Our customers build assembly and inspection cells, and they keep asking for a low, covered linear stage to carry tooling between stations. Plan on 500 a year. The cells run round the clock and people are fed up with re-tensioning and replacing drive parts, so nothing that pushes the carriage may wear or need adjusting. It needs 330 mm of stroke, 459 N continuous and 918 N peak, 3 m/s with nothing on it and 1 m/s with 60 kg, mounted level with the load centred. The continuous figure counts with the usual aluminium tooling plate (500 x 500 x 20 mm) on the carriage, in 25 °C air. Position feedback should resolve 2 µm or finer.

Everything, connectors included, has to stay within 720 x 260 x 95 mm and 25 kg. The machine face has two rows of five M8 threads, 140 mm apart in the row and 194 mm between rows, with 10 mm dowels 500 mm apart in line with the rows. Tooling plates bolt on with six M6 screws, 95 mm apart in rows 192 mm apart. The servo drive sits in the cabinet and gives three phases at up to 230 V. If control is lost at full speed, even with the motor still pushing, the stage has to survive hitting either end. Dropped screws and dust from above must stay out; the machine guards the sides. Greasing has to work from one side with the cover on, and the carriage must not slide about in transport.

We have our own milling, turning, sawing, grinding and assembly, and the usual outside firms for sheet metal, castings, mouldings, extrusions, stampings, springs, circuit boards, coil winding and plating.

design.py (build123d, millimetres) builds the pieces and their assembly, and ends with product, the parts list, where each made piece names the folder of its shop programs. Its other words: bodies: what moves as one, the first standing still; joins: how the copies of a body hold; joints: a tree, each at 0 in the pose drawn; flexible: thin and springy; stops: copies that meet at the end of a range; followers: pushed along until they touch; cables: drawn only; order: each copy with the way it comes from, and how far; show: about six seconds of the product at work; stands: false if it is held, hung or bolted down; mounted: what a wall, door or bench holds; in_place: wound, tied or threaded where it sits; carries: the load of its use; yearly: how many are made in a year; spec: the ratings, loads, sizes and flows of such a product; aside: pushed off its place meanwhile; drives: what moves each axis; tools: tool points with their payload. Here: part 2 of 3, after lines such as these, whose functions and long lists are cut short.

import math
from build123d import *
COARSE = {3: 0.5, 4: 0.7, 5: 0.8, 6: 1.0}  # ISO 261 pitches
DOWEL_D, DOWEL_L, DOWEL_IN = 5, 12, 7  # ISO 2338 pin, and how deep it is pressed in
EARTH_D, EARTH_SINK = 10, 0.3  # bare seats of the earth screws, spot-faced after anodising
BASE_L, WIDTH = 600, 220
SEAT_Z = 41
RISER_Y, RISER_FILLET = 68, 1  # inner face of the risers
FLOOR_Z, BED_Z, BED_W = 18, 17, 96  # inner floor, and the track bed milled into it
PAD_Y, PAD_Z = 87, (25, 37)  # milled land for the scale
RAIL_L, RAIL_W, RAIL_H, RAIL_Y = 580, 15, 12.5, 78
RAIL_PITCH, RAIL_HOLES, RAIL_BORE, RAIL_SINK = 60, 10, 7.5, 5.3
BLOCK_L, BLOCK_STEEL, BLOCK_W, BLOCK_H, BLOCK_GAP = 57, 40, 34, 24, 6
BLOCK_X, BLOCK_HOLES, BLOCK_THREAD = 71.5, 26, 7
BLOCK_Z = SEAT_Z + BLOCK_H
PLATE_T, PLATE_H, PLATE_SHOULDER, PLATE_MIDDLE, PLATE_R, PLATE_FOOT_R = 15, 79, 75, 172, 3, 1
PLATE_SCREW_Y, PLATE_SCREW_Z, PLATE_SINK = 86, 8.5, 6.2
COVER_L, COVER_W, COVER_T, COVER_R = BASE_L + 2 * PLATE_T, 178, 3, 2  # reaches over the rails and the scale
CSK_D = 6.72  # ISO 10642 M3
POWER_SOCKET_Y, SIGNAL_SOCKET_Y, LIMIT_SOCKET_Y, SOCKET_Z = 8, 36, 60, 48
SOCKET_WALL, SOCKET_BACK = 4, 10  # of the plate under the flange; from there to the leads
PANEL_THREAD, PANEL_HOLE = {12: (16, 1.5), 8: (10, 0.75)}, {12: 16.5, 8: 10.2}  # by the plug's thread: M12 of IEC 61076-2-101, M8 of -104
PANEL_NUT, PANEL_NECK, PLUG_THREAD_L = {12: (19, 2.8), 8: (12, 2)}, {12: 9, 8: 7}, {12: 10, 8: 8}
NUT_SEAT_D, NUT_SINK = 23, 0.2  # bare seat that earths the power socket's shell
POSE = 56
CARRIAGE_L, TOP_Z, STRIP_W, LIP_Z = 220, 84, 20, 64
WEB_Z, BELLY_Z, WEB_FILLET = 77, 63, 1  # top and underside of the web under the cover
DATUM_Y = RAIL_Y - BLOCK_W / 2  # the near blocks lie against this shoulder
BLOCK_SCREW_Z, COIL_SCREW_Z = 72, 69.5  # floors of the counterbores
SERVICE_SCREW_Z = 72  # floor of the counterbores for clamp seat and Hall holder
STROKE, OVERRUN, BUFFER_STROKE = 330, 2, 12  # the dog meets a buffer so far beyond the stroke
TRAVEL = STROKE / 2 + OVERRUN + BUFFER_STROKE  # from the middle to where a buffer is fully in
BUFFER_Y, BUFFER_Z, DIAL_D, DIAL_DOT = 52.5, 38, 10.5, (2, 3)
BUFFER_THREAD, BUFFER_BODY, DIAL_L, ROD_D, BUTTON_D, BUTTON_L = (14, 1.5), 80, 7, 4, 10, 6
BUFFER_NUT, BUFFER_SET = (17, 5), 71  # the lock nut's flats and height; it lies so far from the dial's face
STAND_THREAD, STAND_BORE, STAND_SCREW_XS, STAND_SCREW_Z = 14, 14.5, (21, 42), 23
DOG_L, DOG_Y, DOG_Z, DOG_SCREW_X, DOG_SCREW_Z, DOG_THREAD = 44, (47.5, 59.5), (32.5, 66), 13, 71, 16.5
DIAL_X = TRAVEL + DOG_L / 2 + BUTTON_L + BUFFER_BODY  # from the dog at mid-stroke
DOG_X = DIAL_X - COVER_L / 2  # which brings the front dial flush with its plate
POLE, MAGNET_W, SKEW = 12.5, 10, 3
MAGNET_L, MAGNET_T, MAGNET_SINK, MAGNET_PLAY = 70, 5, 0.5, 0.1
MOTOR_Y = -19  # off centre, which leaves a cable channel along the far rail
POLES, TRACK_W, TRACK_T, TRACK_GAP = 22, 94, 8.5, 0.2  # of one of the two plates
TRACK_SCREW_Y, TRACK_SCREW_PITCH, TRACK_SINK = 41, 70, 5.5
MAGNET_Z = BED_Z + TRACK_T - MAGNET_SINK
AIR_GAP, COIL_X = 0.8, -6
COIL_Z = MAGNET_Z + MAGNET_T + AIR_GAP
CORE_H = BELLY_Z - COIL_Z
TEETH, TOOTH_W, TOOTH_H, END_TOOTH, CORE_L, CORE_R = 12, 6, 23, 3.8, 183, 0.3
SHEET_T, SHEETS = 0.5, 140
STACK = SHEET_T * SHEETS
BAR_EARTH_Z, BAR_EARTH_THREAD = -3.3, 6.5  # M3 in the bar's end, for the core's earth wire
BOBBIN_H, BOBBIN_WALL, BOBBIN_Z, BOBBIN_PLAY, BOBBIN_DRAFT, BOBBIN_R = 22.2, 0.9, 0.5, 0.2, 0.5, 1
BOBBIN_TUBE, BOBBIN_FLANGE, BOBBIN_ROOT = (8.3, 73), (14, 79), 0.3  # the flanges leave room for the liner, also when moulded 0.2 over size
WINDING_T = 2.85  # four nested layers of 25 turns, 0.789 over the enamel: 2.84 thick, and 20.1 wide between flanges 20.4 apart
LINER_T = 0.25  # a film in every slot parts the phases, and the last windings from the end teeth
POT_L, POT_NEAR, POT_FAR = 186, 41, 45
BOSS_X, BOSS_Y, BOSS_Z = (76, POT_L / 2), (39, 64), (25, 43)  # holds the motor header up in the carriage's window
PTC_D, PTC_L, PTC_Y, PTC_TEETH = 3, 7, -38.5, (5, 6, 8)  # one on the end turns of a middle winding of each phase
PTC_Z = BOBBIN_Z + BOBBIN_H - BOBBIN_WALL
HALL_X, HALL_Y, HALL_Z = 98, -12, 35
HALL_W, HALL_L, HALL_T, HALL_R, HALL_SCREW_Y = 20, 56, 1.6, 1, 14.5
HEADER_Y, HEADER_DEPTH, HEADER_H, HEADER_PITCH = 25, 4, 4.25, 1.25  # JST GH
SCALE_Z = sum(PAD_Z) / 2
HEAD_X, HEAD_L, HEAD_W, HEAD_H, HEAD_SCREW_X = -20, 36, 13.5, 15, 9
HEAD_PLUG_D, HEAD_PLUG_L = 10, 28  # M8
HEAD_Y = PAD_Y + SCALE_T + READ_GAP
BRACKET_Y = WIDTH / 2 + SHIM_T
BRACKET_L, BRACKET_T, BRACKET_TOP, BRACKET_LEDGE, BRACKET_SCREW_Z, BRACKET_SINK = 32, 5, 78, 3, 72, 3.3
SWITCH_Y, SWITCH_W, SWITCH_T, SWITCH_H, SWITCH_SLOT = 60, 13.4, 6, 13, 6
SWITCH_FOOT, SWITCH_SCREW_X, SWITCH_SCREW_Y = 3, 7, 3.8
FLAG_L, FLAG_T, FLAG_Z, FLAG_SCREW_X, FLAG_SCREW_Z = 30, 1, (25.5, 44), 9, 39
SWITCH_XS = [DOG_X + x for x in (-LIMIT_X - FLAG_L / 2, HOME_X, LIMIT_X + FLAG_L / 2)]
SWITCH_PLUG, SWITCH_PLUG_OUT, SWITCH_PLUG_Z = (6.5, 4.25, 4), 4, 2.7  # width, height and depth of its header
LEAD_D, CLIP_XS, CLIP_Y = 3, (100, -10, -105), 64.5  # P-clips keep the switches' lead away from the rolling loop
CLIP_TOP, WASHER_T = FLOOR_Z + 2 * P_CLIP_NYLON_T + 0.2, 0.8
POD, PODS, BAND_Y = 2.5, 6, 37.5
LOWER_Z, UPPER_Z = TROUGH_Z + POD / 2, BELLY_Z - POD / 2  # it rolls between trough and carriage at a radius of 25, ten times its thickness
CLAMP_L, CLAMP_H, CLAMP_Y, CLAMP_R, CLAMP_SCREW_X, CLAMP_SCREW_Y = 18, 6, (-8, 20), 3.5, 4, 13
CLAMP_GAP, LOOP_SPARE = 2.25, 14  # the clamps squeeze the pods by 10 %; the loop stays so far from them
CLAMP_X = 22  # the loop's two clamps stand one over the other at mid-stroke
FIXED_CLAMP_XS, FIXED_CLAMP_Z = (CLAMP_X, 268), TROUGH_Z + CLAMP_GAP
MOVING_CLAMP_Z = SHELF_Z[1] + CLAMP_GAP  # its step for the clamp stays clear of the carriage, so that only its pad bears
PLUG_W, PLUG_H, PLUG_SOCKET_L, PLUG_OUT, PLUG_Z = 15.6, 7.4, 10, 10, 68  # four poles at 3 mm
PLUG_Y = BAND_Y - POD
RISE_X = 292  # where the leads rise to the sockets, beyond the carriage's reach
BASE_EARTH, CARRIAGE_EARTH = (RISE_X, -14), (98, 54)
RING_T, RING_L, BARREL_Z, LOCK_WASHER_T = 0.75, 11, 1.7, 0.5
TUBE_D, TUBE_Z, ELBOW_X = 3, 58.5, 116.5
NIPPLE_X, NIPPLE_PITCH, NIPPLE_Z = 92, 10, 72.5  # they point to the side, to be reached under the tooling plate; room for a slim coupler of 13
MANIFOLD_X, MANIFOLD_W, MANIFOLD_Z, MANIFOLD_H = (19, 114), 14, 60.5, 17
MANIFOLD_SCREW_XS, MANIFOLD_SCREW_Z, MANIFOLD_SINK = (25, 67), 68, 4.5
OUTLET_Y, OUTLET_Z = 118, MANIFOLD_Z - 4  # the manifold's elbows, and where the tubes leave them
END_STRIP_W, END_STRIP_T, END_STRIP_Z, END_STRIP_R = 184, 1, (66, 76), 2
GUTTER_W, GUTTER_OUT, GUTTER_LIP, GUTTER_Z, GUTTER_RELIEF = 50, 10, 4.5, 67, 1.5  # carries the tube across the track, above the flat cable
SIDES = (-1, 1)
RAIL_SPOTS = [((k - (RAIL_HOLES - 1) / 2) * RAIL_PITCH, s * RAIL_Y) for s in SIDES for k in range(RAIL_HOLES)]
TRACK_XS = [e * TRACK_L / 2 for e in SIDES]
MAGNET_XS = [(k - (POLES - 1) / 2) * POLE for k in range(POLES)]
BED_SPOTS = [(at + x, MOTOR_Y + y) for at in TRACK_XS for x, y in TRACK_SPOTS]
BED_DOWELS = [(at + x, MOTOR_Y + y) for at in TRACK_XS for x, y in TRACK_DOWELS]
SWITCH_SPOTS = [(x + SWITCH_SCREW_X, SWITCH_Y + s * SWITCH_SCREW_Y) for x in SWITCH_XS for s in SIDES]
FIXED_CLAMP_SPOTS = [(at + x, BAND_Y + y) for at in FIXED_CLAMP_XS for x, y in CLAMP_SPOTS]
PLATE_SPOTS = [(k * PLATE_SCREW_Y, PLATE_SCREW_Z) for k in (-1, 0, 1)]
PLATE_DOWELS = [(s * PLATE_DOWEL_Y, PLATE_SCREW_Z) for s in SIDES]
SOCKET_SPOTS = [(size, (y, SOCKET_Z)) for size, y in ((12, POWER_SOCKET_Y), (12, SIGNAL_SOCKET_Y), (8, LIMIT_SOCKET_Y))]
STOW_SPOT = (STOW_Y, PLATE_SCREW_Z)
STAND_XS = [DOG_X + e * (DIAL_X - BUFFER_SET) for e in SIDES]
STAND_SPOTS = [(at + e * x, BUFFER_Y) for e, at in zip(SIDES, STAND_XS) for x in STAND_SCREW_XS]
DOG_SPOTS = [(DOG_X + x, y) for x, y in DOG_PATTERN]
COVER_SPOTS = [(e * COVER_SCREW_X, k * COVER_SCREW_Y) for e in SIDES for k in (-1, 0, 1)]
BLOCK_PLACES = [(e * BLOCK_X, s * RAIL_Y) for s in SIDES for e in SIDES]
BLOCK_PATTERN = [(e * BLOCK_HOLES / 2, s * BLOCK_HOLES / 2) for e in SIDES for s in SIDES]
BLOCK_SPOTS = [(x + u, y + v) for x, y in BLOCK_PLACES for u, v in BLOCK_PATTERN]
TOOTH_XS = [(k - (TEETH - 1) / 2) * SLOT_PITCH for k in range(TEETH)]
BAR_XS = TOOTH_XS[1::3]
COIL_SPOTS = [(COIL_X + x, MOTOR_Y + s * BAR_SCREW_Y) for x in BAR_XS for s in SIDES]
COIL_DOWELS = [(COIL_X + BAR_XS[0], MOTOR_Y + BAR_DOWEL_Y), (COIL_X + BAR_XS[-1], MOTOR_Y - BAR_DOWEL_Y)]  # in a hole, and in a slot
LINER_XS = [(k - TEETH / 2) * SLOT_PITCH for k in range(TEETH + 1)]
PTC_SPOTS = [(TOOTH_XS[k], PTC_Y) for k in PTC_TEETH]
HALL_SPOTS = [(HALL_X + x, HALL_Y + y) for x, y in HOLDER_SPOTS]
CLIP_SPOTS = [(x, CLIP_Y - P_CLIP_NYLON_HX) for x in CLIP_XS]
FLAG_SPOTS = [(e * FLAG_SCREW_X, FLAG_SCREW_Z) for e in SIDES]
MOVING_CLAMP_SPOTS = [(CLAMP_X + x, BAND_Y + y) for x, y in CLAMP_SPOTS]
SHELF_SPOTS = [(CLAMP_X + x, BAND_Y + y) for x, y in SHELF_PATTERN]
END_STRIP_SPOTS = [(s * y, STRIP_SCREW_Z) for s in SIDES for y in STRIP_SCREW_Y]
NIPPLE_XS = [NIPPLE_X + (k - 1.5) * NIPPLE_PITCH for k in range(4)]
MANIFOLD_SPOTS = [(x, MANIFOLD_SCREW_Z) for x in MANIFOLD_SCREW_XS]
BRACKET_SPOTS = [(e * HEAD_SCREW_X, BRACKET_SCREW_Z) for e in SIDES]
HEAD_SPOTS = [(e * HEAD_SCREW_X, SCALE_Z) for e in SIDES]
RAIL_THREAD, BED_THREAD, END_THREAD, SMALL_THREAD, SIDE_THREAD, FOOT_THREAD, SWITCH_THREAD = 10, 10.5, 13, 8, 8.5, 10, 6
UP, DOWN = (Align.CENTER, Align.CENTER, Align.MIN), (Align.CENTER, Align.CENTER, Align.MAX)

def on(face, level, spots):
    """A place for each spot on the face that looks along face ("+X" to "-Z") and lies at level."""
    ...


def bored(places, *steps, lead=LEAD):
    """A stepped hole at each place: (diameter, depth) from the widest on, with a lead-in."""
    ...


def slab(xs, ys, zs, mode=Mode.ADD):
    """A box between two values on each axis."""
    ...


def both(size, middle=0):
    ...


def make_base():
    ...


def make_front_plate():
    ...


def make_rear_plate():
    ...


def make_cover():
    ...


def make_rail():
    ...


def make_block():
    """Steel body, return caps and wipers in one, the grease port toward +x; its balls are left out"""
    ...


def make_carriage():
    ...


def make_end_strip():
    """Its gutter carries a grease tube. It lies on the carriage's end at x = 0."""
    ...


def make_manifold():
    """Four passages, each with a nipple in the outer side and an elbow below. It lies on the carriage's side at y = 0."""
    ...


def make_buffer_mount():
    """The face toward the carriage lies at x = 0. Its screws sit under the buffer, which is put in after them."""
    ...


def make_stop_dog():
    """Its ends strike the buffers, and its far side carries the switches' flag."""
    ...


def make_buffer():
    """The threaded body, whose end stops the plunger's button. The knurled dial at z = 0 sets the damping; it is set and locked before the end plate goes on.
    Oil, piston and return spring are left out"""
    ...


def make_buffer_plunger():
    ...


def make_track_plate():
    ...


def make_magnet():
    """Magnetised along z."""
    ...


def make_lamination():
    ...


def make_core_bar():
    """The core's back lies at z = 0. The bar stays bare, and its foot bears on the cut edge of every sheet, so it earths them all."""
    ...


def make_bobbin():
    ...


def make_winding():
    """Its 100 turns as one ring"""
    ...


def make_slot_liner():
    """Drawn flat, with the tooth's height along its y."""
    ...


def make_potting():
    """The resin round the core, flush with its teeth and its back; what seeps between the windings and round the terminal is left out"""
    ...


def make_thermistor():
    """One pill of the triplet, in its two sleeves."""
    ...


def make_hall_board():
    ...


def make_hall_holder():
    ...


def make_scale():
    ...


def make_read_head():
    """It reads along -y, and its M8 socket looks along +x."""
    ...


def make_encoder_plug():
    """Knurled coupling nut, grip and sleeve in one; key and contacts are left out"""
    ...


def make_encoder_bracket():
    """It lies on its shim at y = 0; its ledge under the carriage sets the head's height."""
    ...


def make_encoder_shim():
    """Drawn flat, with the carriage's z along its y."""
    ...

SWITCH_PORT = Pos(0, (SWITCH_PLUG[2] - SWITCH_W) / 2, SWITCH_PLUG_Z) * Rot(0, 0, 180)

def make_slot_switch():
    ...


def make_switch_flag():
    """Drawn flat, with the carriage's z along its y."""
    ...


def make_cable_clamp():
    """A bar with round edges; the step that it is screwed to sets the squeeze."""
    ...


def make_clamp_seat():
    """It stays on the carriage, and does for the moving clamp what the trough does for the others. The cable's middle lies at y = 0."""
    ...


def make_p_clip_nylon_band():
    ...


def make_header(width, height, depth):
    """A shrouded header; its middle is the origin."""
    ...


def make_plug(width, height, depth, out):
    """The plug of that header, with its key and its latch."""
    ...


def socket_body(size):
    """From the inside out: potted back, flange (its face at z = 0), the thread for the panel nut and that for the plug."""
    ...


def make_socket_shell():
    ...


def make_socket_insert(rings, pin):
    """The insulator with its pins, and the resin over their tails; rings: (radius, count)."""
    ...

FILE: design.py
def make_limit_socket():
    mouth = PANEL_NECK[8] + PLUG_THREAD_L[8]
    with BuildPart() as socket:
        add(socket_body(8))
        bored(on("+Z", mouth, [(0, 0)]), (6, 5), lead=0)
        slab((2.4, 3.2), both(1), (mouth - 5, mouth - 1))  # key
        with Locations((0, 0, mouth - 5)), PolarLocations(1.6, 5, start_angle=36):
            Cylinder(0.4, 4, align=UP)
    return socket.part


def make_ring_terminal(d):
    """For the screw d and 0.5 to 1.5 mm2; the wire leaves along +x."""
    with BuildPart() as terminal:
        with BuildSketch():
            Circle(d)
            with Locations((3.4, 0)):
                Rectangle(6.8, 2.8)
            Circle(d / 2 + 0.15, mode=Mode.SUBTRACT)
        extrude(amount=RING_T)
        with BuildSketch(Plane.YZ.offset(RING_L)):
            with Locations((0, BARREL_Z)):
                Circle(1.65)
                Circle(0.9, mode=Mode.SUBTRACT)
        extrude(amount=-4.8)
    return terminal.part


def make_lock_washer():
    """DIN 6798 A, for M4, its teeth pressed flat."""
    with BuildPart() as washer:
        with BuildSketch():
            Circle(4)
            Circle(2.15, mode=Mode.SUBTRACT)
            with PolarLocations(4, 11):
                Rectangle(2, 0.4, mode=Mode.SUBTRACT)
        extrude(amount=LOCK_WASHER_T)
    return washer.part


# ================================================================ Fittings and fasteners
def make_thin_nut(d, pitch, flats, height):
    """With a small lead-in, and its corners turned off at 30 degrees on the outer face."""
    r, c, rise = d / 2, 0.2 * pitch, 0.052 * flats
    with BuildPart() as nut:
        with BuildSketch(Plane.XZ):
            with BuildLine():
                Polyline((r + c, 0), (0.58 * flats, 0), (0.58 * flats, height - rise), (0.49 * flats, height), (r + c, height), (r, height - c), (r, c), close=True)
            make_face()
        revolve(axis=Axis.Z)
        with BuildSketch():
            RegularPolygon(flats / 2, 6, major_radius=False)
        extrude(amount=height, mode=Mode.INTERSECT)
    return nut.part


def make_grease_nipple():
    """DIN 71412 A, M6."""
    with BuildPart() as nipple:
        Cylinder(3, 5.5, align=DOWN)
        chamfer(nipple.edges().group_by(Axis.Z)[0], 0.6)
        with BuildSketch():
            RegularPolygon(3.5, 6, major_radius=False, rotation=30)
        extrude(amount=3)
        with BuildSketch(Plane.XZ):
            Polygon((0, 3), (3, 3), (2.45, 4.4), (2.45, 5.8), (3.25, 6.8), (3.25, 7.9), (1.6, 10.5), (0, 10.5), align=None)
        revolve(axis=Axis.Z)
        bored(on("+Z", 10.5, [(0, 0)]), (2, 0.5), lead=0)
        bored(on("-Z", -5.5, [(0, 0)]), (2.5, 8.5), lead=0)
    return nipple.part


def make_elbow(thread, rise, hexagon, body):
    """A swivel elbow for the tube, which leaves along +x at z = rise; hexagon: where its 8 mm flats begin and end."""
    with BuildPart() as elbow:
        Cylinder(thread / 2, 4, align=DOWN)
        Cylinder(3, rise, align=UP)
        with BuildSketch(Plane.XY.offset(hexagon[0])):
            RegularPolygon(4, 6, major_radius=False)
        extrude(amount=hexagon[1] - hexagon[0])
        slab(both(7), both(7), both(body, rise))
        with Locations(*on("+X", 5.5, [(0, rise)])):
            Cylinder(2.25, 3, align=DOWN)
        bored(on("+X", 5.5, [(0, rise)]), (TUBE_D, 3), (1.6, 6), lead=0)
        bored(on("-Z", -4, [(0, 0)]), (1.6, rise + 4), lead=0)
    return elbow.part


def make_cap_screw(d, length):
    """ISO 4762."""
    head, key = {3: (5.5, 2.5), 4: (7, 3), 5: (8.5, 4), 6: (10, 5)}[d]
    with BuildPart() as screw:
        Cylinder(head / 2, d, align=UP)
        chamfer(screw.edges().group_by(Axis.Z)[-1], d / 10)
        Cylinder(d / 2, length, align=DOWN)
        chamfer(screw.edges().group_by(Axis.Z)[0], 0.12 * d)
        with BuildSketch(Plane.XY.offset(d)):
            RegularPolygon(key / 2, 6, major_radius=False)
        extrude(amount=-0.55 * d, mode=Mode.SUBTRACT)
    return screw.part


def make_countersunk_screw(length):
    """ISO 10642, M3."""
    with BuildPart() as screw:
        Cone(1.5, CSK_D / 2, CSK_D / 2 - 1.5, align=DOWN)
        Cylinder(1.5, length, align=DOWN)
        chamfer(screw.edges().group_by(Axis.Z)[0], 0.3)
        with BuildSketch():
            RegularPolygon(1, 6, major_radius=False)
        extrude(amount=-1.3, mode=Mode.SUBTRACT)
    return screw.part


def make_pan_screw(length):
    """ISO 7045, M3."""
    with BuildPart() as screw:
        Cylinder(2.8, 2.4, align=UP)
        fillet(screw.edges().group_by(Axis.Z)[-1], 1.3)
        Cylinder(1.5, length, align=DOWN)
        chamfer(screw.edges().group_by(Axis.Z)[0], 0.36)
        with BuildSketch(Plane.XY.offset(2.4)):
            Rectangle(2.9, 0.7)
            Rectangle(0.7, 2.9)
        extrude(amount=-1.4, mode=Mode.SUBTRACT)
    return screw.part


def make_washer():
    """ISO 7089, M4."""
    with BuildPart() as washer:
        Cylinder(4.5, WASHER_T, align=UP)
        Cylinder(2.15, WASHER_T, align=UP, mode=Mode.SUBTRACT)
    return washer.part


def make_dowel():
    """ISO 2338."""
    with BuildPart() as dowel:
        Cylinder(DOWEL_D / 2, DOWEL_L, align=UP)
        chamfer(dowel.edges().filter_by(GeomType.CIRCLE), 0.5)
    return dowel.part


ELBOW_RISE = ELBOW_X - BLOCK_X - BLOCK_L / 2
ENDS = [Rot(0, 0, 180), Rot(0, 0, 0)]  # turns what is drawn for the +x end to the front and the rear

if __name__ == "__main__":
    car = Pos(POSE, 0, 0)
    coil = car * Pos(COIL_X, MOTOR_Y, COIL_Z)
    hall = car * Pos(HALL_X, HALL_Y, HALL_Z)
    headers = [hall * Pos(0, s * HEADER_Y, HALL_T + HEADER_H / 2) * turn for s, turn in zip(SIDES, ENDS)]
    motor_plug = car * Pos(COIL_X + BOSS_X[0] + PLUG_SOCKET_L / 2, PLUG_Y, PLUG_Z) * Rot(0, 0, 90)
    core_earth = coil * on("+Y", STACK / 2, [(BAR_XS[-1], CORE_H + BAR_EARTH_Z)])[0]
    base_earth = Pos(*BASE_EARTH, BED_Z - EARTH_SINK) * Rot(0, 0, 90)
    flip = Rot(0, 180, 0)
    carriage_earth = car * Pos(*CARRIAGE_EARTH, BELLY_Z + EARTH_SINK) * Rot(0, 0, 90) * flip
    sockets = on("+X", COVER_L / 2 - SOCKET_WALL, [spot for size, spot in SOCKET_SPOTS])
    buffers = [on(face, DOG_X + e * DIAL_X, [(BUFFER_Y, BUFFER_Z)])[0] for e, face in zip(SIDES, ("+X", "-X"))]
    switches = [Pos(x, SWITCH_Y, FLOOR_Z) for x in SWITCH_XS]
    dog, encoder = car * Pos(DOG_X, 0, 0), car * Pos(HEAD_X, 0, 0)

    rail, block, track, magnet = make_rail(), make_block(), make_track_plate(), make_magnet()
    lamination, bar, bobbin, winding, liner, pill = make_lamination(), make_core_bar(), make_bobbin(), make_winding(), make_slot_liner(), make_thermistor()
    switch, switch_plug, clamp, strip, ring = make_slot_switch(), make_plug(*SWITCH_PLUG, SWITCH_PLUG_OUT), make_cable_clamp(), make_end_strip(), make_ring_terminal(4)
    stand, buffer, plunger, buffer_nut = make_buffer_mount(), make_buffer(), make_buffer_plunger(), make_thin_nut(*BUFFER_THREAD, *BUFFER_NUT)
    nipple, dowel, shell, washer = make_grease_nipple(), make_dowel(), make_socket_shell(), make_lock_washer()
    large_nut, small_nut = (make_thin_nut(*PANEL_THREAD[size], *PANEL_NUT[size]) for size in (12, 8))
    block_elbow, manifold_elbow = make_elbow(4, ELBOW_RISE, (9, 13), 7), make_elbow(6, MANIFOLD_Z - OUTLET_Z, (0, 1.5), 5)
    clip, plain = make_p_clip_nylon_band(), make_washer()
    m3x12, m3x16, m3x25 = (make_cap_screw(3, length) for length in (12, 16, 25))
    m4x8, m4x10, m4x12, m4x16 = (make_cap_screw(4, length) for length in (8, 10, 12, 16))
    m5x12, m6x16, m6x20, pan, countersunk = make_cap_screw(5, 12), make_cap_screw(6, 16), make_cap_screw(6, 20), make_pan_screw(8), make_countersunk_screw(10)
    sensor_size, ptc_size = ((poles * HEADER_PITCH + 3.25, HEADER_H, HEADER_DEPTH) for poles in (8, 2))

    assembly = Compound(children=[
        Location() * make_base(),  # Base-1
        ENDS[0] * Pos(BASE_L / 2, 0, 0) * make_front_plate(),  # Front plate-1
        Pos(BASE_L / 2, 0, 0) * make_rear_plate(),  # Rear plate-1
        Pos(0, 0, PLATE_H) * make_cover(),  # Cover-1
        *[end * p * dowel for end in ENDS for p in on("+X", BASE_L / 2 - DOWEL_IN, PLATE_DOWELS)],  # Plate dowel
        *[end * p * m6x20 for end in ENDS for p in on("+X", COVER_L / 2 - PLATE_SINK, PLATE_SPOTS)],  # Plate screw
        on("+X", COVER_L / 2, [STOW_SPOT])[0] * m3x25,  # Lock screw-1
        *[Pos(x, BUFFER_Y, 0) * end * stand for x, end in zip(STAND_XS, ENDS)],  # Buffer mount
        *[p * m6x16 for p in on("+Z", STAND_SCREW_Z, STAND_SPOTS)],  # Mount screw
        *[p * buffer for p in buffers],  # Buffer
        *[p * plunger for p in buffers],  # Buffer plunger
        *[p * Pos(0, 0, BUFFER_SET) * buffer_nut for p in buffers],  # Buffer nut
        *[p * countersunk for p in on("+Z", PLATE_H + COVER_T, COVER_SPOTS)],  # Cover screw
        *[Pos(0, s * RAIL_Y, SEAT_Z) * rail for s in SIDES],  # Rail
        *[p * m4x16 for p in on("+Z", SEAT_Z + RAIL_H - RAIL_SINK, RAIL_SPOTS)],  # Rail screw
        *[Pos(x, MOTOR_Y, BED_Z) * track for x in TRACK_XS],  # Track plate
        *[Pos(at + x, MOTOR_Y, MAGNET_Z + MAGNET_T / 2) * Rot(0, 0, -SKEW) * Rot(0, 180 * k, 0) * magnet for at in TRACK_XS for k, x in enumerate(MAGNET_XS)],  # Magnet
        *[p * dowel for p in on("+Z", BED_Z - DOWEL_IN, BED_DOWELS)],  # Track dowel
        *[p * m5x12 for p in on("+Z", BED_Z + TRACK_T - TRACK_SINK, BED_SPOTS)],  # Track screw
        Pos(HEAD_X, PAD_Y, SCALE_Z) * make_scale(),  # Scale-1
        *[p * switch for p in switches],  # Slot switch
        *[p * SWITCH_PORT * switch_plug for p in switches],  # Switch plug
        *[p * pan for p in on("+Z", FLOOR_Z + SWITCH_FOOT, SWITCH_SPOTS)],  # Switch screw
        *[Pos(x, CLIP_Y, FLOOR_Z) * Rot(0, 0, -90) * clip for x in CLIP_XS],  # Lead clip
        *[p * plain for p in on("+Z", CLIP_TOP, CLIP_SPOTS)],  # Clip washer
        *[p * m4x10 for p in on("+Z", CLIP_TOP + WASHER_T, CLIP_SPOTS)],  # Clip screw
        *[Pos(x, BAND_Y, FIXED_CLAMP_Z) * clamp for x in FIXED_CLAMP_XS],  # Cable clamp
        *[p * m3x12 for p in on("+Z", FIXED_CLAMP_Z + CLAMP_H, FIXED_CLAMP_SPOTS)],  # Clamp screw
        base_earth * washer,  # Toothed washer-1
        base_earth * Pos(0, 0, LOCK_WASHER_T) * ring,  # Earth terminal-1
        base_earth * Pos(0, 0, LOCK_WASHER_T + RING_T) * m4x8,  # Earth screw-1
        sockets[0] * shell,  # Power socket-1
        sockets[0] * make_socket_insert([(2.6, 4)], 1.5),  # Power socket insert-1
        sockets[1] * shell,  # Signal socket-1
        sockets[1] * make_socket_insert([(3.1, 11), (1.5, 5), (0, 1)], 0.6),  # Signal socket insert-1
        sockets[2] * make_limit_socket(),  # Limit socket-1
        sockets[0] * Pos(0, 0, SOCKET_WALL - NUT_SINK) * large_nut,  # Socket nut-1
        sockets[1] * Pos(0, 0, SOCKET_WALL) * large_nut,  # Socket nut-2
        sockets[2] * Pos(0, 0, SOCKET_WALL) * small_nut,  # Limit socket nut-1
        car * make_carriage(),  # Carriage-1
        *[car * Pos(x, y, SEAT_Z) * ENDS[x > 0] * block for x, y in BLOCK_PLACES],  # Block
        *[car * p * m4x12 for p in on("+Z", BLOCK_SCREW_Z, BLOCK_SPOTS)],  # Block screw
        *[coil * Pos(0, (k + 1) * SHEET_T - STACK / 2, 0) * Rot(90, 0, 0) * lamination for k in range(SHEETS)],  # Lamination
        *[coil * Pos(x, 0, CORE_H) * bar for x in BAR_XS],  # Core bar
        *[coil * Pos(x, 0, BOBBIN_Z) * bobbin for x in TOOTH_XS],  # Bobbin
        *[coil * Pos(x, 0, BOBBIN_Z + BOBBIN_WALL) * winding for x in TOOTH_XS],  # Winding
        *[coil * Pos(x - LINER_T / 2, 0, BOBBIN_Z) * Plane.YZ.location * liner for x in LINER_XS],  # Slot liner
        *[coil * p * pill for p in on("+Z", PTC_Z, PTC_SPOTS)],  # Thermistor
        core_earth * make_ring_terminal(3),  # Core terminal-1
        core_earth * Pos(0, 0, RING_T) * make_pan_screw(6),  # Core screw-1
        coil * make_potting(),  # Potting-1
        motor_plug * make_header(PLUG_W, PLUG_H, PLUG_SOCKET_L),  # Motor header-1
        motor_plug * make_plug(PLUG_W, PLUG_H, PLUG_SOCKET_L, PLUG_OUT),  # Motor plug-1
        *[car * p * dowel for p in on("-Z", BELLY_Z + DOWEL_IN, COIL_DOWELS)],  # Coil dowel
        *[car * p * m5x12 for p in on("+Z", COIL_SCREW_Z, COIL_SPOTS)],  # Coil screw
        hall * make_hall_board(),  # Hall board-1
        hall * Pos(0, 0, HALL_T) * make_hall_holder(),  # Hall holder-1
        *[car * p * pan for p in on("-Z", HALL_Z, HALL_SPOTS)],  # Hall screw
        *[car * p * m3x16 for p in on("+Z", SERVICE_SCREW_Z, HALL_SPOTS)],  # Holder screw
        headers[1] * make_header(*sensor_size),  # Sensor header-1
        headers[1] * make_plug(*sensor_size, 3),  # Sensor plug-1
        headers[0] * make_header(*ptc_size),  # Thermistor header-1
        headers[0] * make_plug(*ptc_size, 3),  # Thermistor plug-1
        encoder * Pos(0, BRACKET_Y, 0) * Rot(90, 0, 0) * make_encoder_shim(),  # Encoder shim-1
        encoder * Pos(0, BRACKET_Y, 0) * make_encoder_bracket(),  # Encoder bracket-1
        *[encoder * p * m4x12 for p in on("+Y", BRACKET_Y + BRACKET_T, BRACKET_SPOTS)],  # Bracket screw
        encoder * Pos(0, HEAD_Y, SCALE_Z) * make_read_head(),  # Read head-1
        *[encoder * p * m3x16 for p in on("+Y", BRACKET_Y + BRACKET_T - BRACKET_SINK, HEAD_SPOTS)],  # Head screw
        encoder * on("+X", HEAD_L / 2, [(HEAD_Y + HEAD_W / 2, SCALE_Z)])[0] * make_encoder_plug(),  # Encoder plug-1
        dog * make_stop_dog(),  # Stop dog-1
        *[car * p * m6x20 for p in on("+Z", DOG_SCREW_Z, DOG_SPOTS)],  # Dog screw
        dog * Pos(0, DOG_Y[1] + FLAG_T, 0) * Rot(90, 0, 0) * make_switch_flag(),  # Switch flag-1
        *[dog * p * pan for p in on("+Y", DOG_Y[1] + FLAG_T, FLAG_SPOTS)],  # Flag screw
        car * Pos(CLAMP_X, BAND_Y, 0) * make_clamp_seat(),  # Clamp seat-1
        *[car * p * m3x16 for p in on("+Z", SERVICE_SCREW_Z, SHELF_SPOTS)],  # Seat screw
        car * Pos(CLAMP_X, BAND_Y, MOVING_CLAMP_Z) * clamp,  # Cable clamp-3
        car * on("+Z", MOVING_CLAMP_Z + CLAMP_H, MOVING_CLAMP_SPOTS)[0] * m3x12,  # Clamp screw-5
        car * on("+Z", MOVING_CLAMP_Z + CLAMP_H, MOVING_CLAMP_SPOTS)[1] * m3x12,  # Clamp screw-6
        carriage_earth * washer,  # Toothed washer-2
        carriage_earth * Pos(0, 0, LOCK_WASHER_T) * ring,  # Earth terminal-2
        carriage_earth * Pos(0, 0, LOCK_WASHER_T + RING_T) * m4x8,  # Earth screw-2
        *[car * end * Pos(CARRIAGE_L / 2, 0, 0) * strip for end in ENDS],  # End strip
        *[car * end * p * pan for end in ENDS for p in on("+X", CARRIAGE_L / 2 + END_STRIP_T, END_STRIP_SPOTS)],  # Strip screw
        *[car * on("+X" if x > 0 else "-X", x + math.copysign(BLOCK_L / 2, x), [(y, TUBE_Z)])[0] * block_elbow for x, y in BLOCK_PLACES],  # Block elbow
        car * Pos(0, WIDTH / 2, 0) * make_manifold(),  # Manifold-1
        *[car * p * m4x16 for p in on("+Y", WIDTH / 2 + MANIFOLD_W - MANIFOLD_SINK, MANIFOLD_SPOTS)],  # Manifold screw
        *[car * p * nipple for p in on("+Y", WIDTH / 2 + MANIFOLD_W, [(x, NIPPLE_Z) for x in NIPPLE_XS])],  # Grease nipple
        *[car * Pos(x, OUTLET_Y, MANIFOLD_Z) * Rot(0, 0, 90) * flip * manifold_elbow for x in NIPPLE_XS],  # Manifold elbow
    ])


# ================================================================ Cables and tubes
def run(body, corners, radius):
    """Points and headings along straight runs whose corners are rounded; x counts from the body's own middle."""
    p = [Vector(*c) + Vector(POSE * (body == "carriage"), 0, 0) for c in corners]
    ways = [(b - a).normalized() for a, b in zip(p, p[1:])]
    marks = [(p[0], ways[0])]
    for at, a, b in zip(p[1:], ways, ways[1:]):
        back = radius * math.tan(math.radians(a.get_angle(b)) / 2)
        marks += [(at - a * back, a), (at + b * back, b)]
    marks.append((p[-1], ways[-1]))
    marks = marks[:1] + [m for before, m in zip(marks, marks[1:]) if (m[0] - before[0]).length > 0.05]
    return [[body, [round(v, 2) for v in at], [round(v, 3) for v in way]] for at, way in marks]


def cable(d, finish, through):
    return {"d": d, "finish": finish, "through": through}


POD_YS = [BAND_Y + (k - (PODS - 1) / 2) * POD for k in range(PODS)]
BEND = 3 * POD  # of the pods where they lie still
LOOP_X = CLAMP_X - CLAMP_L / 2 - LOOP_SPARE - (TRAVEL - POSE) / 2  # the loop rolls half as far as the carriage
PLUG_X, PINS_X = COIL_X + BOSS_X[0] - PLUG_OUT, COVER_L / 2 - SOCKET_WALL - SOCKET_BACK
HEADER_Z = HALL_Z + HALL_T + HEADER_H / 2
PLUG_REAR = HEADER_Y + HEADER_DEPTH / 2 + 3


def pod(k, pin, slant, onward):
    """One pod of the flat cable: from its socket down at a slant into the trough, up through the loop and the moving clamp, and onward."""
    y = POD_YS[k]
    knee = pin[1] - (y - pin[0]) / math.tan(math.radians(slant))
    fixed = run("frame", [(PINS_X, *pin), (RISE_X, *pin), (RISE_X, y, knee), (RISE_X, y, LOWER_Z), (LOOP_X, y, LOWER_Z)], BEND)
    moving = run("carriage", [(LOOP_X - POSE, y, UPPER_Z), *onward], BEND)
    return cable(POD, "light grey rubber", fixed + moving)

def flat_cable():
    """Four pods rise to the motor plug, the fifth drops to the Hall board, and the sixth crosses the far rail to the read head."""
    slant, free, head_y = 50, CLAMP_X + CLAMP_L / 2 + 4, HEAD_Y + HEAD_W / 2
    u, v, cross = math.cos(math.radians(slant)), math.sin(math.radians(slant)), free + 4
    motor = [pod(k, (POWER_SOCKET_Y + u * (y - PLUG_Y), SOCKET_Z + v * (y - PLUG_Y)), slant, [(free, y, UPPER_Z), (PLUG_X - 8, y, PLUG_Z), (PLUG_X, y, PLUG_Z)])
             for k, y in enumerate(POD_YS[:4])]
    hall = [(free, POD_YS[4], UPPER_Z), (PLUG_X, PLUG_Y, HEADER_Z), (HALL_X, PLUG_Y, HEADER_Z), (HALL_X, HALL_Y + PLUG_REAR, HEADER_Z)]
    encoder = [(cross, POD_YS[5], UPPER_Z), (cross, head_y, UPPER_Z), (cross, head_y, SCALE_Z), (HEAD_X + HEAD_L / 2 + HEAD_PLUG_L, head_y, SCALE_Z)]
    return [*motor, pod(4, (SIGNAL_SOCKET_Y - POD / 2, SOCKET_Z), 18, hall), pod(5, (SIGNAL_SOCKET_Y + POD / 2, SOCKET_Z), 18, encoder)]


def phase_wires():
    """Inside the resin: each phase from its pole through four windings to the star point, and the earth to the core's terminal.
    The teeth lie 210 electrical degrees apart, so phases U and W pass their windings in the senses + - - +, and V in - + + -."""
    def in_coil(corners):
        return cable(0.8, "copper", run("carriage", [(COIL_X + x, MOTOR_Y + y, COIL_Z + z) for x, y, z in corners], 2.5))

    def link(a, b, z):
        step = math.copysign(1, b - a)
        return in_coil([(TOOTH_XS[a] + step, end, z), (TOOTH_XS[a] + step, lane, z), (TOOTH_XS[b] - step, lane, z), (TOOTH_XS[b] - step, end, z)])

    end, lane, back, level = BOBBIN_TUBE[1] / 2 + WINDING_T, POT_FAR - 2.5, BOSS_X[0] + PLUG_SOCKET_L, PLUG_Z - COIL_Z
    wires = [link(0, 2, 4), link(2, 4, 4)]
    for k, teeth in enumerate(((7, 6, 1, 0), (9, 8, 3, 2), (11, 10, 5, 4))):
        x, y, z, first = back + 3 + k, POD_YS[k] - MOTOR_Y, 16 - 4 * k, TOOTH_XS[teeth[0]] + 1
        wires.append(in_coil([(back, y, level), (x, y, level), (x, lane, level), (x, lane, z), (first, lane, z), (first, end, z)]))
        wires += [link(a, b, z) for a, b in zip(teeth, teeth[1:])]
    y, lug = POD_YS[3] - MOTOR_Y, (STACK / 2 + BARREL_Z, CORE_H + BAR_EARTH_Z)
    return wires + [in_coil([(back, y, level), (back + 3, y, level), (back + 3, y, lug[1]), (back - 4, y, lug[1]), (back - 4, *lug), (BAR_XS[-1] + RING_L, *lug)])]


def switch_leads():
    """One lead of five cores from the limit socket, past the rear buffer, and looped through the three switches' plugs."""
    lane, z, half = SWITCH_Y - (SWITCH_W + SWITCH_PLUG_OUT) / 2, FLOOR_Z + SWITCH_PLUG_Z, (SWITCH_PLUG[0] - 1.5) / 2
    (front, home, rear), past = SWITCH_XS, STAND_XS[1] - 7
    ways = [[(PINS_X, LIMIT_SOCKET_Y, SOCKET_Z), (RISE_X, LIMIT_SOCKET_Y, SOCKET_Z), (RISE_X, CLIP_Y, z), (past, CLIP_Y, z), (past - 9, lane, z), (rear + half, lane, z)],
            [(rear - half, lane, z), (rear - 13, lane, z), (CLIP_XS[0] + 12, CLIP_Y, z), (CLIP_XS[-1] - 12, CLIP_Y, z), (home + 18, lane, z), (home + half, lane, z)],
            [(home - half, lane, z), (front + half, lane, z)]]
    return [cable(LEAD_D, "black rubber", run("frame", way, 3 * LEAD_D)) for way in ways]


def grease_tubes():
    """The inner nipples feed the far blocks. The outer ones feed the near blocks: round the carriage's ends, over the far elbows and through the gutters."""
    tubes, barb, high = [], 5.5, GUTTER_Z + END_STRIP_T + TUBE_D / 2
    for x, e, s in zip(NIPPLE_XS, (-1, -1, 1, 1), (-1, 1, 1, -1)):
        end, lane = e * ELBOW_X, 99 if s > 0 else (107 if e > 0 else 103.5)
        turn = [(x, lane, OUTLET_Z), (end, lane, TUBE_Z)]
        if s < 0:
            turn = [turn[0], (end, lane - 7.5, TUBE_Z + 6)] if e > 0 else [*turn, (end, lane - 15, TUBE_Z + 6)]
            turn += [(end, RISER_Y, high), (end, -GUTTER_W / 2 - 5, high), (end, -DATUM_Y, TUBE_Z)]
        corners = [(x, OUTLET_Y - barb, OUTLET_Z), *turn, (end, s * RAIL_Y + barb, TUBE_Z)]
        tubes.append(cable(TUBE_D, "black plastic", run("carriage", corners, 3 * TUBE_D)))
    return tubes


def small_leads():
    """The thermistors' pair, from pill to pill and on to the Hall board; the base's earth wire; the carriage's."""
    y, z, xs = MOTOR_Y + PTC_Y, COIL_Z + PTC_Z + PTC_L - 1, [COIL_X + x for x, _ in PTC_SPOTS]
    ways = [*[[(a + PTC_D / 2, y, z), (b - PTC_D / 2, y, z)] for a, b in zip(xs, xs[1:])],
            [(xs[-1] + PTC_D / 2, y, z), (HALL_X, y, z), (HALL_X, y, HEADER_Z), (HALL_X, HALL_Y - PLUG_REAR, HEADER_Z)]]
    barrel, pin, back, (cx, cy) = LOCK_WASHER_T + BARREL_Z - EARTH_SINK, (POWER_SOCKET_Y - 5, SOCKET_Z + 2), COIL_X + BOSS_X[0] + PLUG_SOCKET_L, CARRIAGE_EARTH
    low, high, lane = BED_Z + barrel, BELLY_Z - barrel, cy - RING_L - 10
    base = [(PINS_X, *pin), (RISE_X, *pin), (RISE_X, pin[0], low), (RISE_X, BASE_EARTH[1] + RING_L, low)]
    carriage = [(back, POD_YS[3], PLUG_Z), (back + 3.5, POD_YS[3], PLUG_Z), (back + 8, lane, high), (cx, lane, high), (cx, cy - RING_L, high)]
    return [*[cable(1.5, "white plastic", run("carriage", way, 6)) for way in ways],
            cable(1.8, "green plastic", run("frame", base, 5.5)), cable(1.8, "green plastic", run("carriage", carriage, 5.5))]


# ================================================================ Product
def named(piece, first, last=None):
    """Copies 1 to first, or first to last."""
    return [f"{piece}-{k}" for k in (range(first, last + 1) if last else range(1, first + 1))]


def put(copies, way, travel):
    return {"put": copies, "from": way, "travel": travel}


def thread(male, d, pitch, start, end):
    return {"male": male, "d": d, "pitch": pitch, "from": start, "to": end}


def made(folder, material, finish):
    return {"folder": folder, "material": material, "finish": finish}


def screw(name):
    return {"bought": name, "finish": "stainless steel"}


ABOVE, BELOW, FRONT, REAR, NEAR, FAR = [0, 0, 1], [0, 0, -1], [-1, 0, 0], [1, 0, 0], [0, -1, 0], [0, 1, 0]
BLACK, SLATE = "#1d1d20 anodised aluminium", "#424254 anodised aluminium"  # the shades of the black dyed anodising, blasted and plain
GUIDE = "profile rail 15 x 12.5, 580 long, with two narrow ball blocks, 9.5 kN each"
MOTOR_PLUG = "locking connector 3.0 mm, 4 poles, 600 V, 12.5 A, header and plug"
SENSOR_PLUG, PTC_PLUG = (f"JST GH connector, {poles} poles, 50 V, 1 A, header and plug" for poles in (8, 2))
POWER_SOCKET = "circular connector M12 S, 3 pins and earth, rear panel mounting, potted leads, 630 V, 12 A"
SIGNAL_SOCKET = "circular connector M12 A, 17 pins, rear panel mounting, potted leads, 30 V, 1.5 A"
SOCKET_THREADS = {size: [thread(True, *PANEL_THREAD[size], [0, 0, 0], [0, 0, PANEL_NECK[size]])] for size in (12, 8)}
SLOT_SWITCH = "slotted photo sensor, 6 mm slot, 24 V, 15 mA, with its 3-pole plug"
BUFFER = "adjustable hydraulic shock absorber M14 x 1.5, stroke 12, 34 J, 50 J in an emergency"

MOVING = {"Carriage": 1, "Block": 4, "Block screw": 16, "Lamination": SHEETS, "Core bar": 4, "Bobbin": TEETH, "Winding": TEETH, "Slot liner": TEETH + 1, "Potting": 1,
          "Thermistor": 3, "Core terminal": 1, "Core screw": 1, "Motor header": 1, "Motor plug": 1, "Coil dowel": 2, "Coil screw": 8,
          "Hall board": 1, "Hall holder": 1, "Hall screw": 2, "Holder screw": 2, "Sensor header": 1, "Sensor plug": 1, "Thermistor header": 1, "Thermistor plug": 1,
          "Stop dog": 1, "Dog screw": 2, "Switch flag": 1, "Flag screw": 2, "Clamp seat": 1, "Seat screw": 2, "End strip": 2, "Strip screw": 8}
SLIDER = [*(copy for piece, count in MOVING.items() for copy in named(piece, count)), "Earth terminal-2", "Toothed washer-2", "Earth screw-2"]
LATER = {"Encoder shim": 1, "Encoder bracket": 1, "Bracket screw": 2, "Read head": 1, "Head screw": 2, "Encoder plug": 1,
         "Block elbow": 4, "Manifold": 1, "Manifold screw": 2, "Grease nipple": 4, "Manifold elbow": 4}  # fitted to it once it runs on the rails


def parked(e):
    """The slider, pushed to one end of its stroke for a step of the order."""
    return {"aside": {copy: [e * STROKE / 2 - POSE, 0, 0] for copy in SLIDER}}


product = {
    "name": "Linear motor stage 220 x 630",
    "yearly": 500,
    "pieces": {
        "Base": made("base", "aluminium 6063-T6", BLACK),
        "Front plate": made("front_plate", "aluminium 6061-T6", BLACK),
        "Rear plate": made("rear_plate", "aluminium 6061-T6", BLACK),
        "Cover": made("cover", "aluminium 5052-H32", SLATE),
        "Carriage": {**made("carriage", "aluminium 6063-T6", "aluminium"), "inside": BLACK},
        "End strip": made("end_strip", "steel DC01", "blackened steel"),
        "Manifold": made("manifold", "aluminium 6061-T6", BLACK),
        "Track plate": made("track_plate", "mild steel S235", "blackened steel"),
        "Lamination": made("lamination", "electrical steel M400-50A", "steel"),
        "Core bar": made("core_bar", "mild steel S235", "steel"),
        "Slot liner": made("slot_liner", "PET", "white plastic"),
        "Buffer mount": made("buffer_mount", "aluminium 6061-T6", BLACK),
        "Stop dog": made("stop_dog", "mild steel S235", "blackened steel"),
        "Bobbin": made("bobbin", "PBT-GF30 V0", "white plastic"),
        "Hall board": made("hall_board", "FR4", "green"),
        "Hall holder": made("hall_holder", "acetal (POM)", "black plastic"),
        "Encoder bracket": made("encoder_bracket", "aluminium 6061-T6", BLACK),
        "Encoder shim": made("encoder_shim", "stainless steel 304", "stainless steel"),
        "Switch flag": made("switch_flag", "steel DC01", "blackened steel"),
        "Cable clamp": made("cable_clamp", "aluminium 6061-T6", BLACK),
        "Clamp seat": made("clamp_seat", "aluminium 6061-T6", BLACK),
        "Rail": {"bought": GUIDE, "material": "bearing steel", "finish": "ground steel", "grams": 700},
        "Block": {"bought": GUIDE, "material": "bearing steel", "finish": "blackened steel", "grams": 160,
                  "threads": [*[thread(False, 4, COARSE[4], [x, y, BLOCK_H], [x, y, BLOCK_H - BLOCK_THREAD]) for x, y in BLOCK_PATTERN],
                              thread(False, 4, COARSE[4], [BLOCK_L / 2, 0, TUBE_Z - SEAT_Z], [BLOCK_L / 2 - 6, 0, TUBE_Z - SEAT_Z])]},
        "Magnet": {"bought": "block magnet NdFeB N48H 70 x 10 x 5, epoxy coated", "material": "neodymium magnet", "finish": "#3a3a3c paint", "grams": 26},
        "Winding": {"bought": "linear motor winding: enamelled copper wire 0.71 mm, grade 2, class H, 100 turns", "material": "copper", "finish": "copper", "grams": 60},
        "Potting": {"bought": "epoxy potting resin, heat conducting, V0", "material": "epoxy resin", "finish": "black plastic", "grams": 150},
        "Thermistor": {"bought": "PTC thermistor 130 C, one of a triplet to DIN 44082, in two sleeves for reinforced insulation, 4 kV", "material": "ceramic", "finish": "white plastic", "grams": 0.1},
        "Scale": {"bought": "self-adhesive magnetic tape scale 10 x 400, 2 mm poles, with stainless cover strip", "material": "steel", "finish": "stainless steel", "grams": 25},
        "Read head": {"bought": "magnetic linear encoder read head, sealed, 1 um, RS-422, 5 V, 0.12 A, with M8 socket", "material": "aluminium", "finish": "dark grey paint", "grams": 15,
                      "threads": [*[thread(False, 3, COARSE[3], [x, HEAD_W, 0], [x, HEAD_W - SMALL_THREAD, 0]) for x, z in HEAD_SPOTS],
                                  thread(True, 8, 1, [HEAD_L / 2, HEAD_W / 2, 0], [HEAD_L / 2 + PLUG_THREAD_L[8], HEAD_W / 2, 0])]},
        "Encoder plug": {"bought": "circular connector M8 A, screened plug, 8 poles, 30 V, 1.5 A", "material": "brass, nickel plated", "finish": "nickel", "grams": 6,
                         "threads": [thread(False, 8, 1, [0, 0, 0], [0, 0, PLUG_THREAD_L[8] + 1])]},
        "Slot switch": {"bought": SLOT_SWITCH, "material": "PBT", "finish": "black plastic", "grams": 4},
        "Switch plug": {"bought": SLOT_SWITCH, "material": "PBT", "finish": "white plastic", "grams": 0.1},
        "Buffer": {"bought": BUFFER, "material": "steel, nickel plated", "finish": "nickel", "grams": 62, "threads": [thread(True, *BUFFER_THREAD, [0, 0, DIAL_L], [0, 0, BUFFER_BODY])]},
        "Buffer plunger": {"bought": BUFFER, "material": "hardened stainless steel", "finish": "chrome", "grams": 6},
        "Buffer nut": {"bought": "lock nut M14x1.5, hexagon 17, 5 thick", "material": "steel, nickel plated", "finish": "nickel", "grams": 4,
                       "threads": [thread(False, *BUFFER_THREAD, [0, 0, 0], [0, 0, BUFFER_NUT[1]])]},
        "Grease nipple": {"bought": "grease nipple M6, DIN 71412 A, straight", "material": "zinc steel", "finish": "chrome", "grams": 3.1,
                          "threads": [thread(True, 6, COARSE[6], [0, 0, -5.5], [0, 0, 0])]},
        "Block elbow": {"bought": "swivel lubrication elbow M4, long, for 3 mm tube", "material": "brass, nickel plated", "finish": "chrome", "grams": 7,
                        "threads": [thread(True, 4, COARSE[4], [0, 0, -4], [0, 0, 0])]},
        "Manifold elbow": {"bought": "swivel lubrication elbow M6, for 3 mm tube", "material": "brass, nickel plated", "finish": "chrome", "grams": 4,
                           "threads": [thread(True, 6, COARSE[6], [0, 0, -4], [0, 0, 0])]},
        "Power socket": {"bought": POWER_SOCKET, "material": "brass, nickel plated", "finish": "nickel", "grams": 22, "threads": SOCKET_THREADS[12]},
        "Power socket insert": {"bought": POWER_SOCKET, "material": "PA66", "finish": "black plastic", "grams": 4},
        "Signal socket": {"bought": SIGNAL_SOCKET, "material": "brass, nickel plated", "finish": "nickel", "grams": 22, "threads": SOCKET_THREADS[12]},
        "Signal socket insert": {"bought": SIGNAL_SOCKET, "material": "PA66", "finish": "black plastic", "grams": 4},
        "Limit socket": {"bought": "circular connector M8 B, 5 pins, rear panel mounting, potted lead, 30 V, 3 A", "material": "brass, nickel plated", "finish": "nickel", "grams": 8,
                         "threads": SOCKET_THREADS[8]},
        **{name: {"bought": "thin panel nut M{}x{}, hexagon {}, {} thick, brass".format(*PANEL_THREAD[size], *PANEL_NUT[size]), "material": "brass", "finish": "nickel",
                  "grams": grams, "threads": [thread(False, *PANEL_THREAD[size], [0, 0, 0], [0, 0, PANEL_NUT[size][1]])]}
           for name, size, grams in (("Socket nut", 12, 3.09), ("Limit socket nut", 8, 0.88))},
        "Motor header": {"bought": MOTOR_PLUG, "material": "PA66", "finish": "black plastic", "grams": 1.5},
        "Motor plug": {"bought": MOTOR_PLUG, "material": "PA66", "finish": "black plastic", "grams": 1.5},
        "Sensor header": {"bought": SENSOR_PLUG, "material": "PA9T, tinned contacts", "finish": "white plastic", "grams": 0.3},
        "Sensor plug": {"bought": SENSOR_PLUG, "material": "PBT", "finish": "white plastic", "grams": 0.2},
        "Thermistor header": {"bought": PTC_PLUG, "material": "PA9T, tinned contacts", "finish": "white plastic", "grams": 0.1},
        "Thermistor plug": {"bought": PTC_PLUG, "material": "PBT", "finish": "white plastic", "grams": 0.1},
        "Earth terminal": {"bought": "crimp ring terminal M4, bare, 0.5-1.5 mm2", "material": "copper, tinned", "finish": "tin", "grams": 0.6},
        "Core terminal": {"bought": "crimp ring terminal M3, bare, 0.5-1.5 mm2", "material": "copper, tinned", "finish": "tin", "grams": 0.5},
        "Lead clip": {"bought": "nylon P-clip 3 mm, 10 wide, M4, black", "material": "pa6", "finish": "black plastic", "grams": 0.5, "flexible": True},
        "Toothed washer": {"bought": "serrated lock washer DIN 6798 A, M4", "material": "stainless steel", "finish": "stainless steel", "grams": 0.15},
        **{name: {"bought": "ISO2338 5x12"} for name in ("Plate dowel", "Track dowel", "Coil dowel")},
        **{name: screw("ISO7045 M3x8") for name in ("Switch screw", "Flag screw", "Strip screw", "Hall screw")},
        **{name: screw("ISO4762 M3x16") for name in ("Seat screw", "Head screw", "Holder screw")},
        **{name: screw("ISO4762 M4x12") for name in ("Block screw", "Bracket screw")},
        **{name: screw("ISO4762 M4x16") for name in ("Rail screw", "Manifold screw")},
        **{name: screw("ISO4762 M5x12") for name in ("Track screw", "Coil screw")},
        **{name: screw("ISO4762 M6x20") for name in ("Plate screw", "Dog screw")},
        "Mount screw": screw("ISO4762 M6x16"),
        "Cover screw": screw("ISO10642 M3x10"),
        "Clamp screw": screw("ISO4762 M3x12"),
        "Lock screw": screw("ISO4762 M3x25"),
        "Core screw": screw("ISO7045 M3x6"),
        "Clip screw": screw("ISO4762 M4x10"),
        "Clip washer": screw("ISO7089 M4"),
        "Earth screw": screw("ISO4762 M4x8"),
    },
    "bodies": {
        "frame": ["Base-1"],
        "carriage": [*SLIDER, *(copy for piece, count in LATER.items() for copy in named(piece, count)), "Cable clamp-3", *named("Clamp screw", 5, 6)],
        "front plunger": ["Buffer plunger-1"], "rear plunger": ["Buffer plunger-2"],
    },
    # Screws in metal are set with medium thread-locker, but for the lock screw and those that carry the earth (earth, plate and cover screws); it is no join here
    "joins": [
        *[[copy, "Base-1", "press"] for copy in named("Plate dowel", 4) + named("Track dowel", 4)],
        *[[copy, "Carriage-1", "press"] for copy in named("Coil dowel", 2)],
        *[[copy, f"Track plate-{k // POLES + 1}", "glue"] for k, copy in enumerate(named("Magnet", 2 * POLES))],
        *[[a, b, "glue"] for a, b in zip(named("Lamination", SHEETS), named("Lamination", 2, SHEETS))],
        *[[a, b, "glue"] for a, b in zip(named("Winding", TEETH), named("Bobbin", TEETH))],
        *[[copy, "Potting-1", "glue"] for copy in [*named("Bobbin", TEETH), *named("Slot liner", TEETH + 1), "Lamination-1", f"Lamination-{SHEETS}", "Motor header-1"]],
        *[[copy, f"Winding-{k + 1}", "glue"] for copy, k in zip(named("Thermistor", 3), PTC_TEETH)],
        ["Sensor header-1", "Hall board-1", "solder"], ["Thermistor header-1", "Hall board-1", "solder"],
        ["Scale-1", "Base-1", "glue"],
    ],
    "joints": [{"name": "X", "type": "slide", "on": "frame", "moves": "carriage", "at": [POSE, 0, BLOCK_Z], "axis": [1, 0, 0], "range": [-TRAVEL - POSE, TRAVEL - POSE]},
               *[{"name": f"{end} buffer", "type": "slide", "on": "frame", "moves": f"{end} plunger", "at": [DOG_X + e * (DIAL_X - BUFFER_BODY), BUFFER_Y, BUFFER_Z],
                  "axis": [e, 0, 0], "range": [0, BUFFER_STROKE]} for e, end in zip(SIDES, ("front", "rear"))]],
    "followers": [{"joint": f"{end} buffer", "between": [f"Buffer plunger-{k}", "Stop dog-1"], "toward": -1} for k, end in enumerate(("front", "rear"), 1)],
    # The drive's speed limit is set by the payload, to 33 J: 3 m/s for the bare slider of 6 kg (27 J), 1 m/s with 60 kg. A buffer takes that with no help from the drive,
    # and 11 J more if the motor pushes on, over its 12 mm at 4.5 kN. Dog and mounts bear on the ends of their pockets, so the blow stays in carriage and base;
    # at the end of it the carriage's fittings are still clear of the end plates. The machine round the stage guards its pinch points.
    "stops": [{"joint": "X", "at": e * TRAVEL - POSE, "between": ["Stop dog-1", f"Buffer plunger-{k}"]} for k, e in enumerate(SIDES, 1)],
    # Direct drive: 400 turns a phase give 108 N/A, with skew, end teeth and warm magnets counted: 459 N at 4.25 A; 918 N at 9.5 A, where the teeth saturate.
    # A phase has 2.9 ohm cold and 4.0 hot, so 220 W go through the core into the carriage. The rating holds, as such motors' do, with a heat sink: an aluminium
    # tooling plate of 500 x 500 x 20 on the strips, in air of 25 C. The carriage then reaches about 58 C and the copper 116 C. Without a plate the drive's
    # continuous current is set to 2.8 A (300 N, 90 W), which keeps the carriage under 65 C.
    "drives": [{"joint": "X", "by": ["Magnet-27", "Winding-7"], "rated": 459, "peak": 918, "speed": 3000, "brake": False}],
    "tools": [{"on": "Carriage-1", "at": [POSE, 0, TOP_Z], "payload_kg": 60}],
    "carries": [{"on": ["Carriage-1"], "newtons": 600}],
    # Motor rail: three phases to 230 V, 4.25 A, 9.5 A peak, from the fused servo drive in its cabinet -> power socket (12 A) -> pods 1 to 3 (0.75 mm2)
    #   -> motor plug (12.5 A) -> four windings a phase -> star point.
    # Earth: the power socket's earth pin -> a wire to the base's earth screw, and pod 4 -> motor plug -> the core's terminal and the carriage's earth screw.
    #   Each toothed washer lies under its ring, on a seat that is cut after anodising. So are the threads and head seats of the plate and cover screws
    #   and the seat of the power socket's nut, which bond end plates, cover and shell to the base.
    # 5 V rail, 0.15 A, from the drive's feedback port -> signal socket -> screened pod 5 to the Hall board (three Hall signals at 120 degrees, and the pair of
    #   the three thermistors in series, which trip the drive beside its I2t limit) and screened pod 6 to the read head's plug (A, B, Z to the drive's encoder input).
    # 24 V rail, 0.05 A, from the cabinet -> limit socket -> five cores (supply, two limits and home, to the drive's inputs) -> a plug at each slot switch.
    # The stop button is the machine's, and stops by category 1: the drive brakes at peak force (36 mm from 1 m/s with 60 kg, 29 mm from 3 m/s bare), then its
    #   two-channel safe torque off cuts it. On a trip or a power cut its relay shorts the windings, which brakes too. There is no holding brake and no fan.
    # Both harnesses are made up on the bench, with their sockets and plugs, and are laid in whole.
    "cables": [*flat_cable(), *phase_wires(), *switch_leads(), *small_leads(), *grease_tubes()],
    "order": [
        {"put": ["Base-1"]},
        put(named("Track dowel", 4), ABOVE, 50), put(named("Plate dowel", 2), FRONT, 20), put(named("Plate dowel", 3, 4), REAR, 20),
        put(named("Buffer mount", 2), ABOVE, 45), put(named("Mount screw", 4), ABOVE, 50),
        put(["Buffer-1", "Buffer plunger-1"], FRONT, 100), put(["Buffer nut-1"], REAR, 30), put(["Buffer-2", "Buffer plunger-2"], REAR, 150), put(["Buffer nut-2"], FRONT, 30),
        *[step | {"aside": {"Buffer plunger-2": [BUFFER_STROKE, 0, 0]}}  # pushed in, it clears the rear switch
          for step in (*[put([f"Slot switch-{k}", f"Switch plug-{k}"], ABOVE, 45) for k in (1, 2, 3)], put(named("Switch screw", 6), ABOVE, 45))],
        put(["Scale-1"], FAR, 30), put(named("Lead clip", 3), ABOVE, 45), put(named("Clip washer", 3), ABOVE, 45), put(named("Clip screw", 3), ABOVE, 45),
        # The near rail is the master: it is clamped to its shoulder and screwed down. The far one lies loose as yet.
        put(named("Rail", 2), ABOVE, 30), put(named("Rail screw", RAIL_HOLES), ABOVE, 30),
        put(["Block-1", "Block-3"], FRONT, 330), put(["Block-2", "Block-4"], REAR, 220),
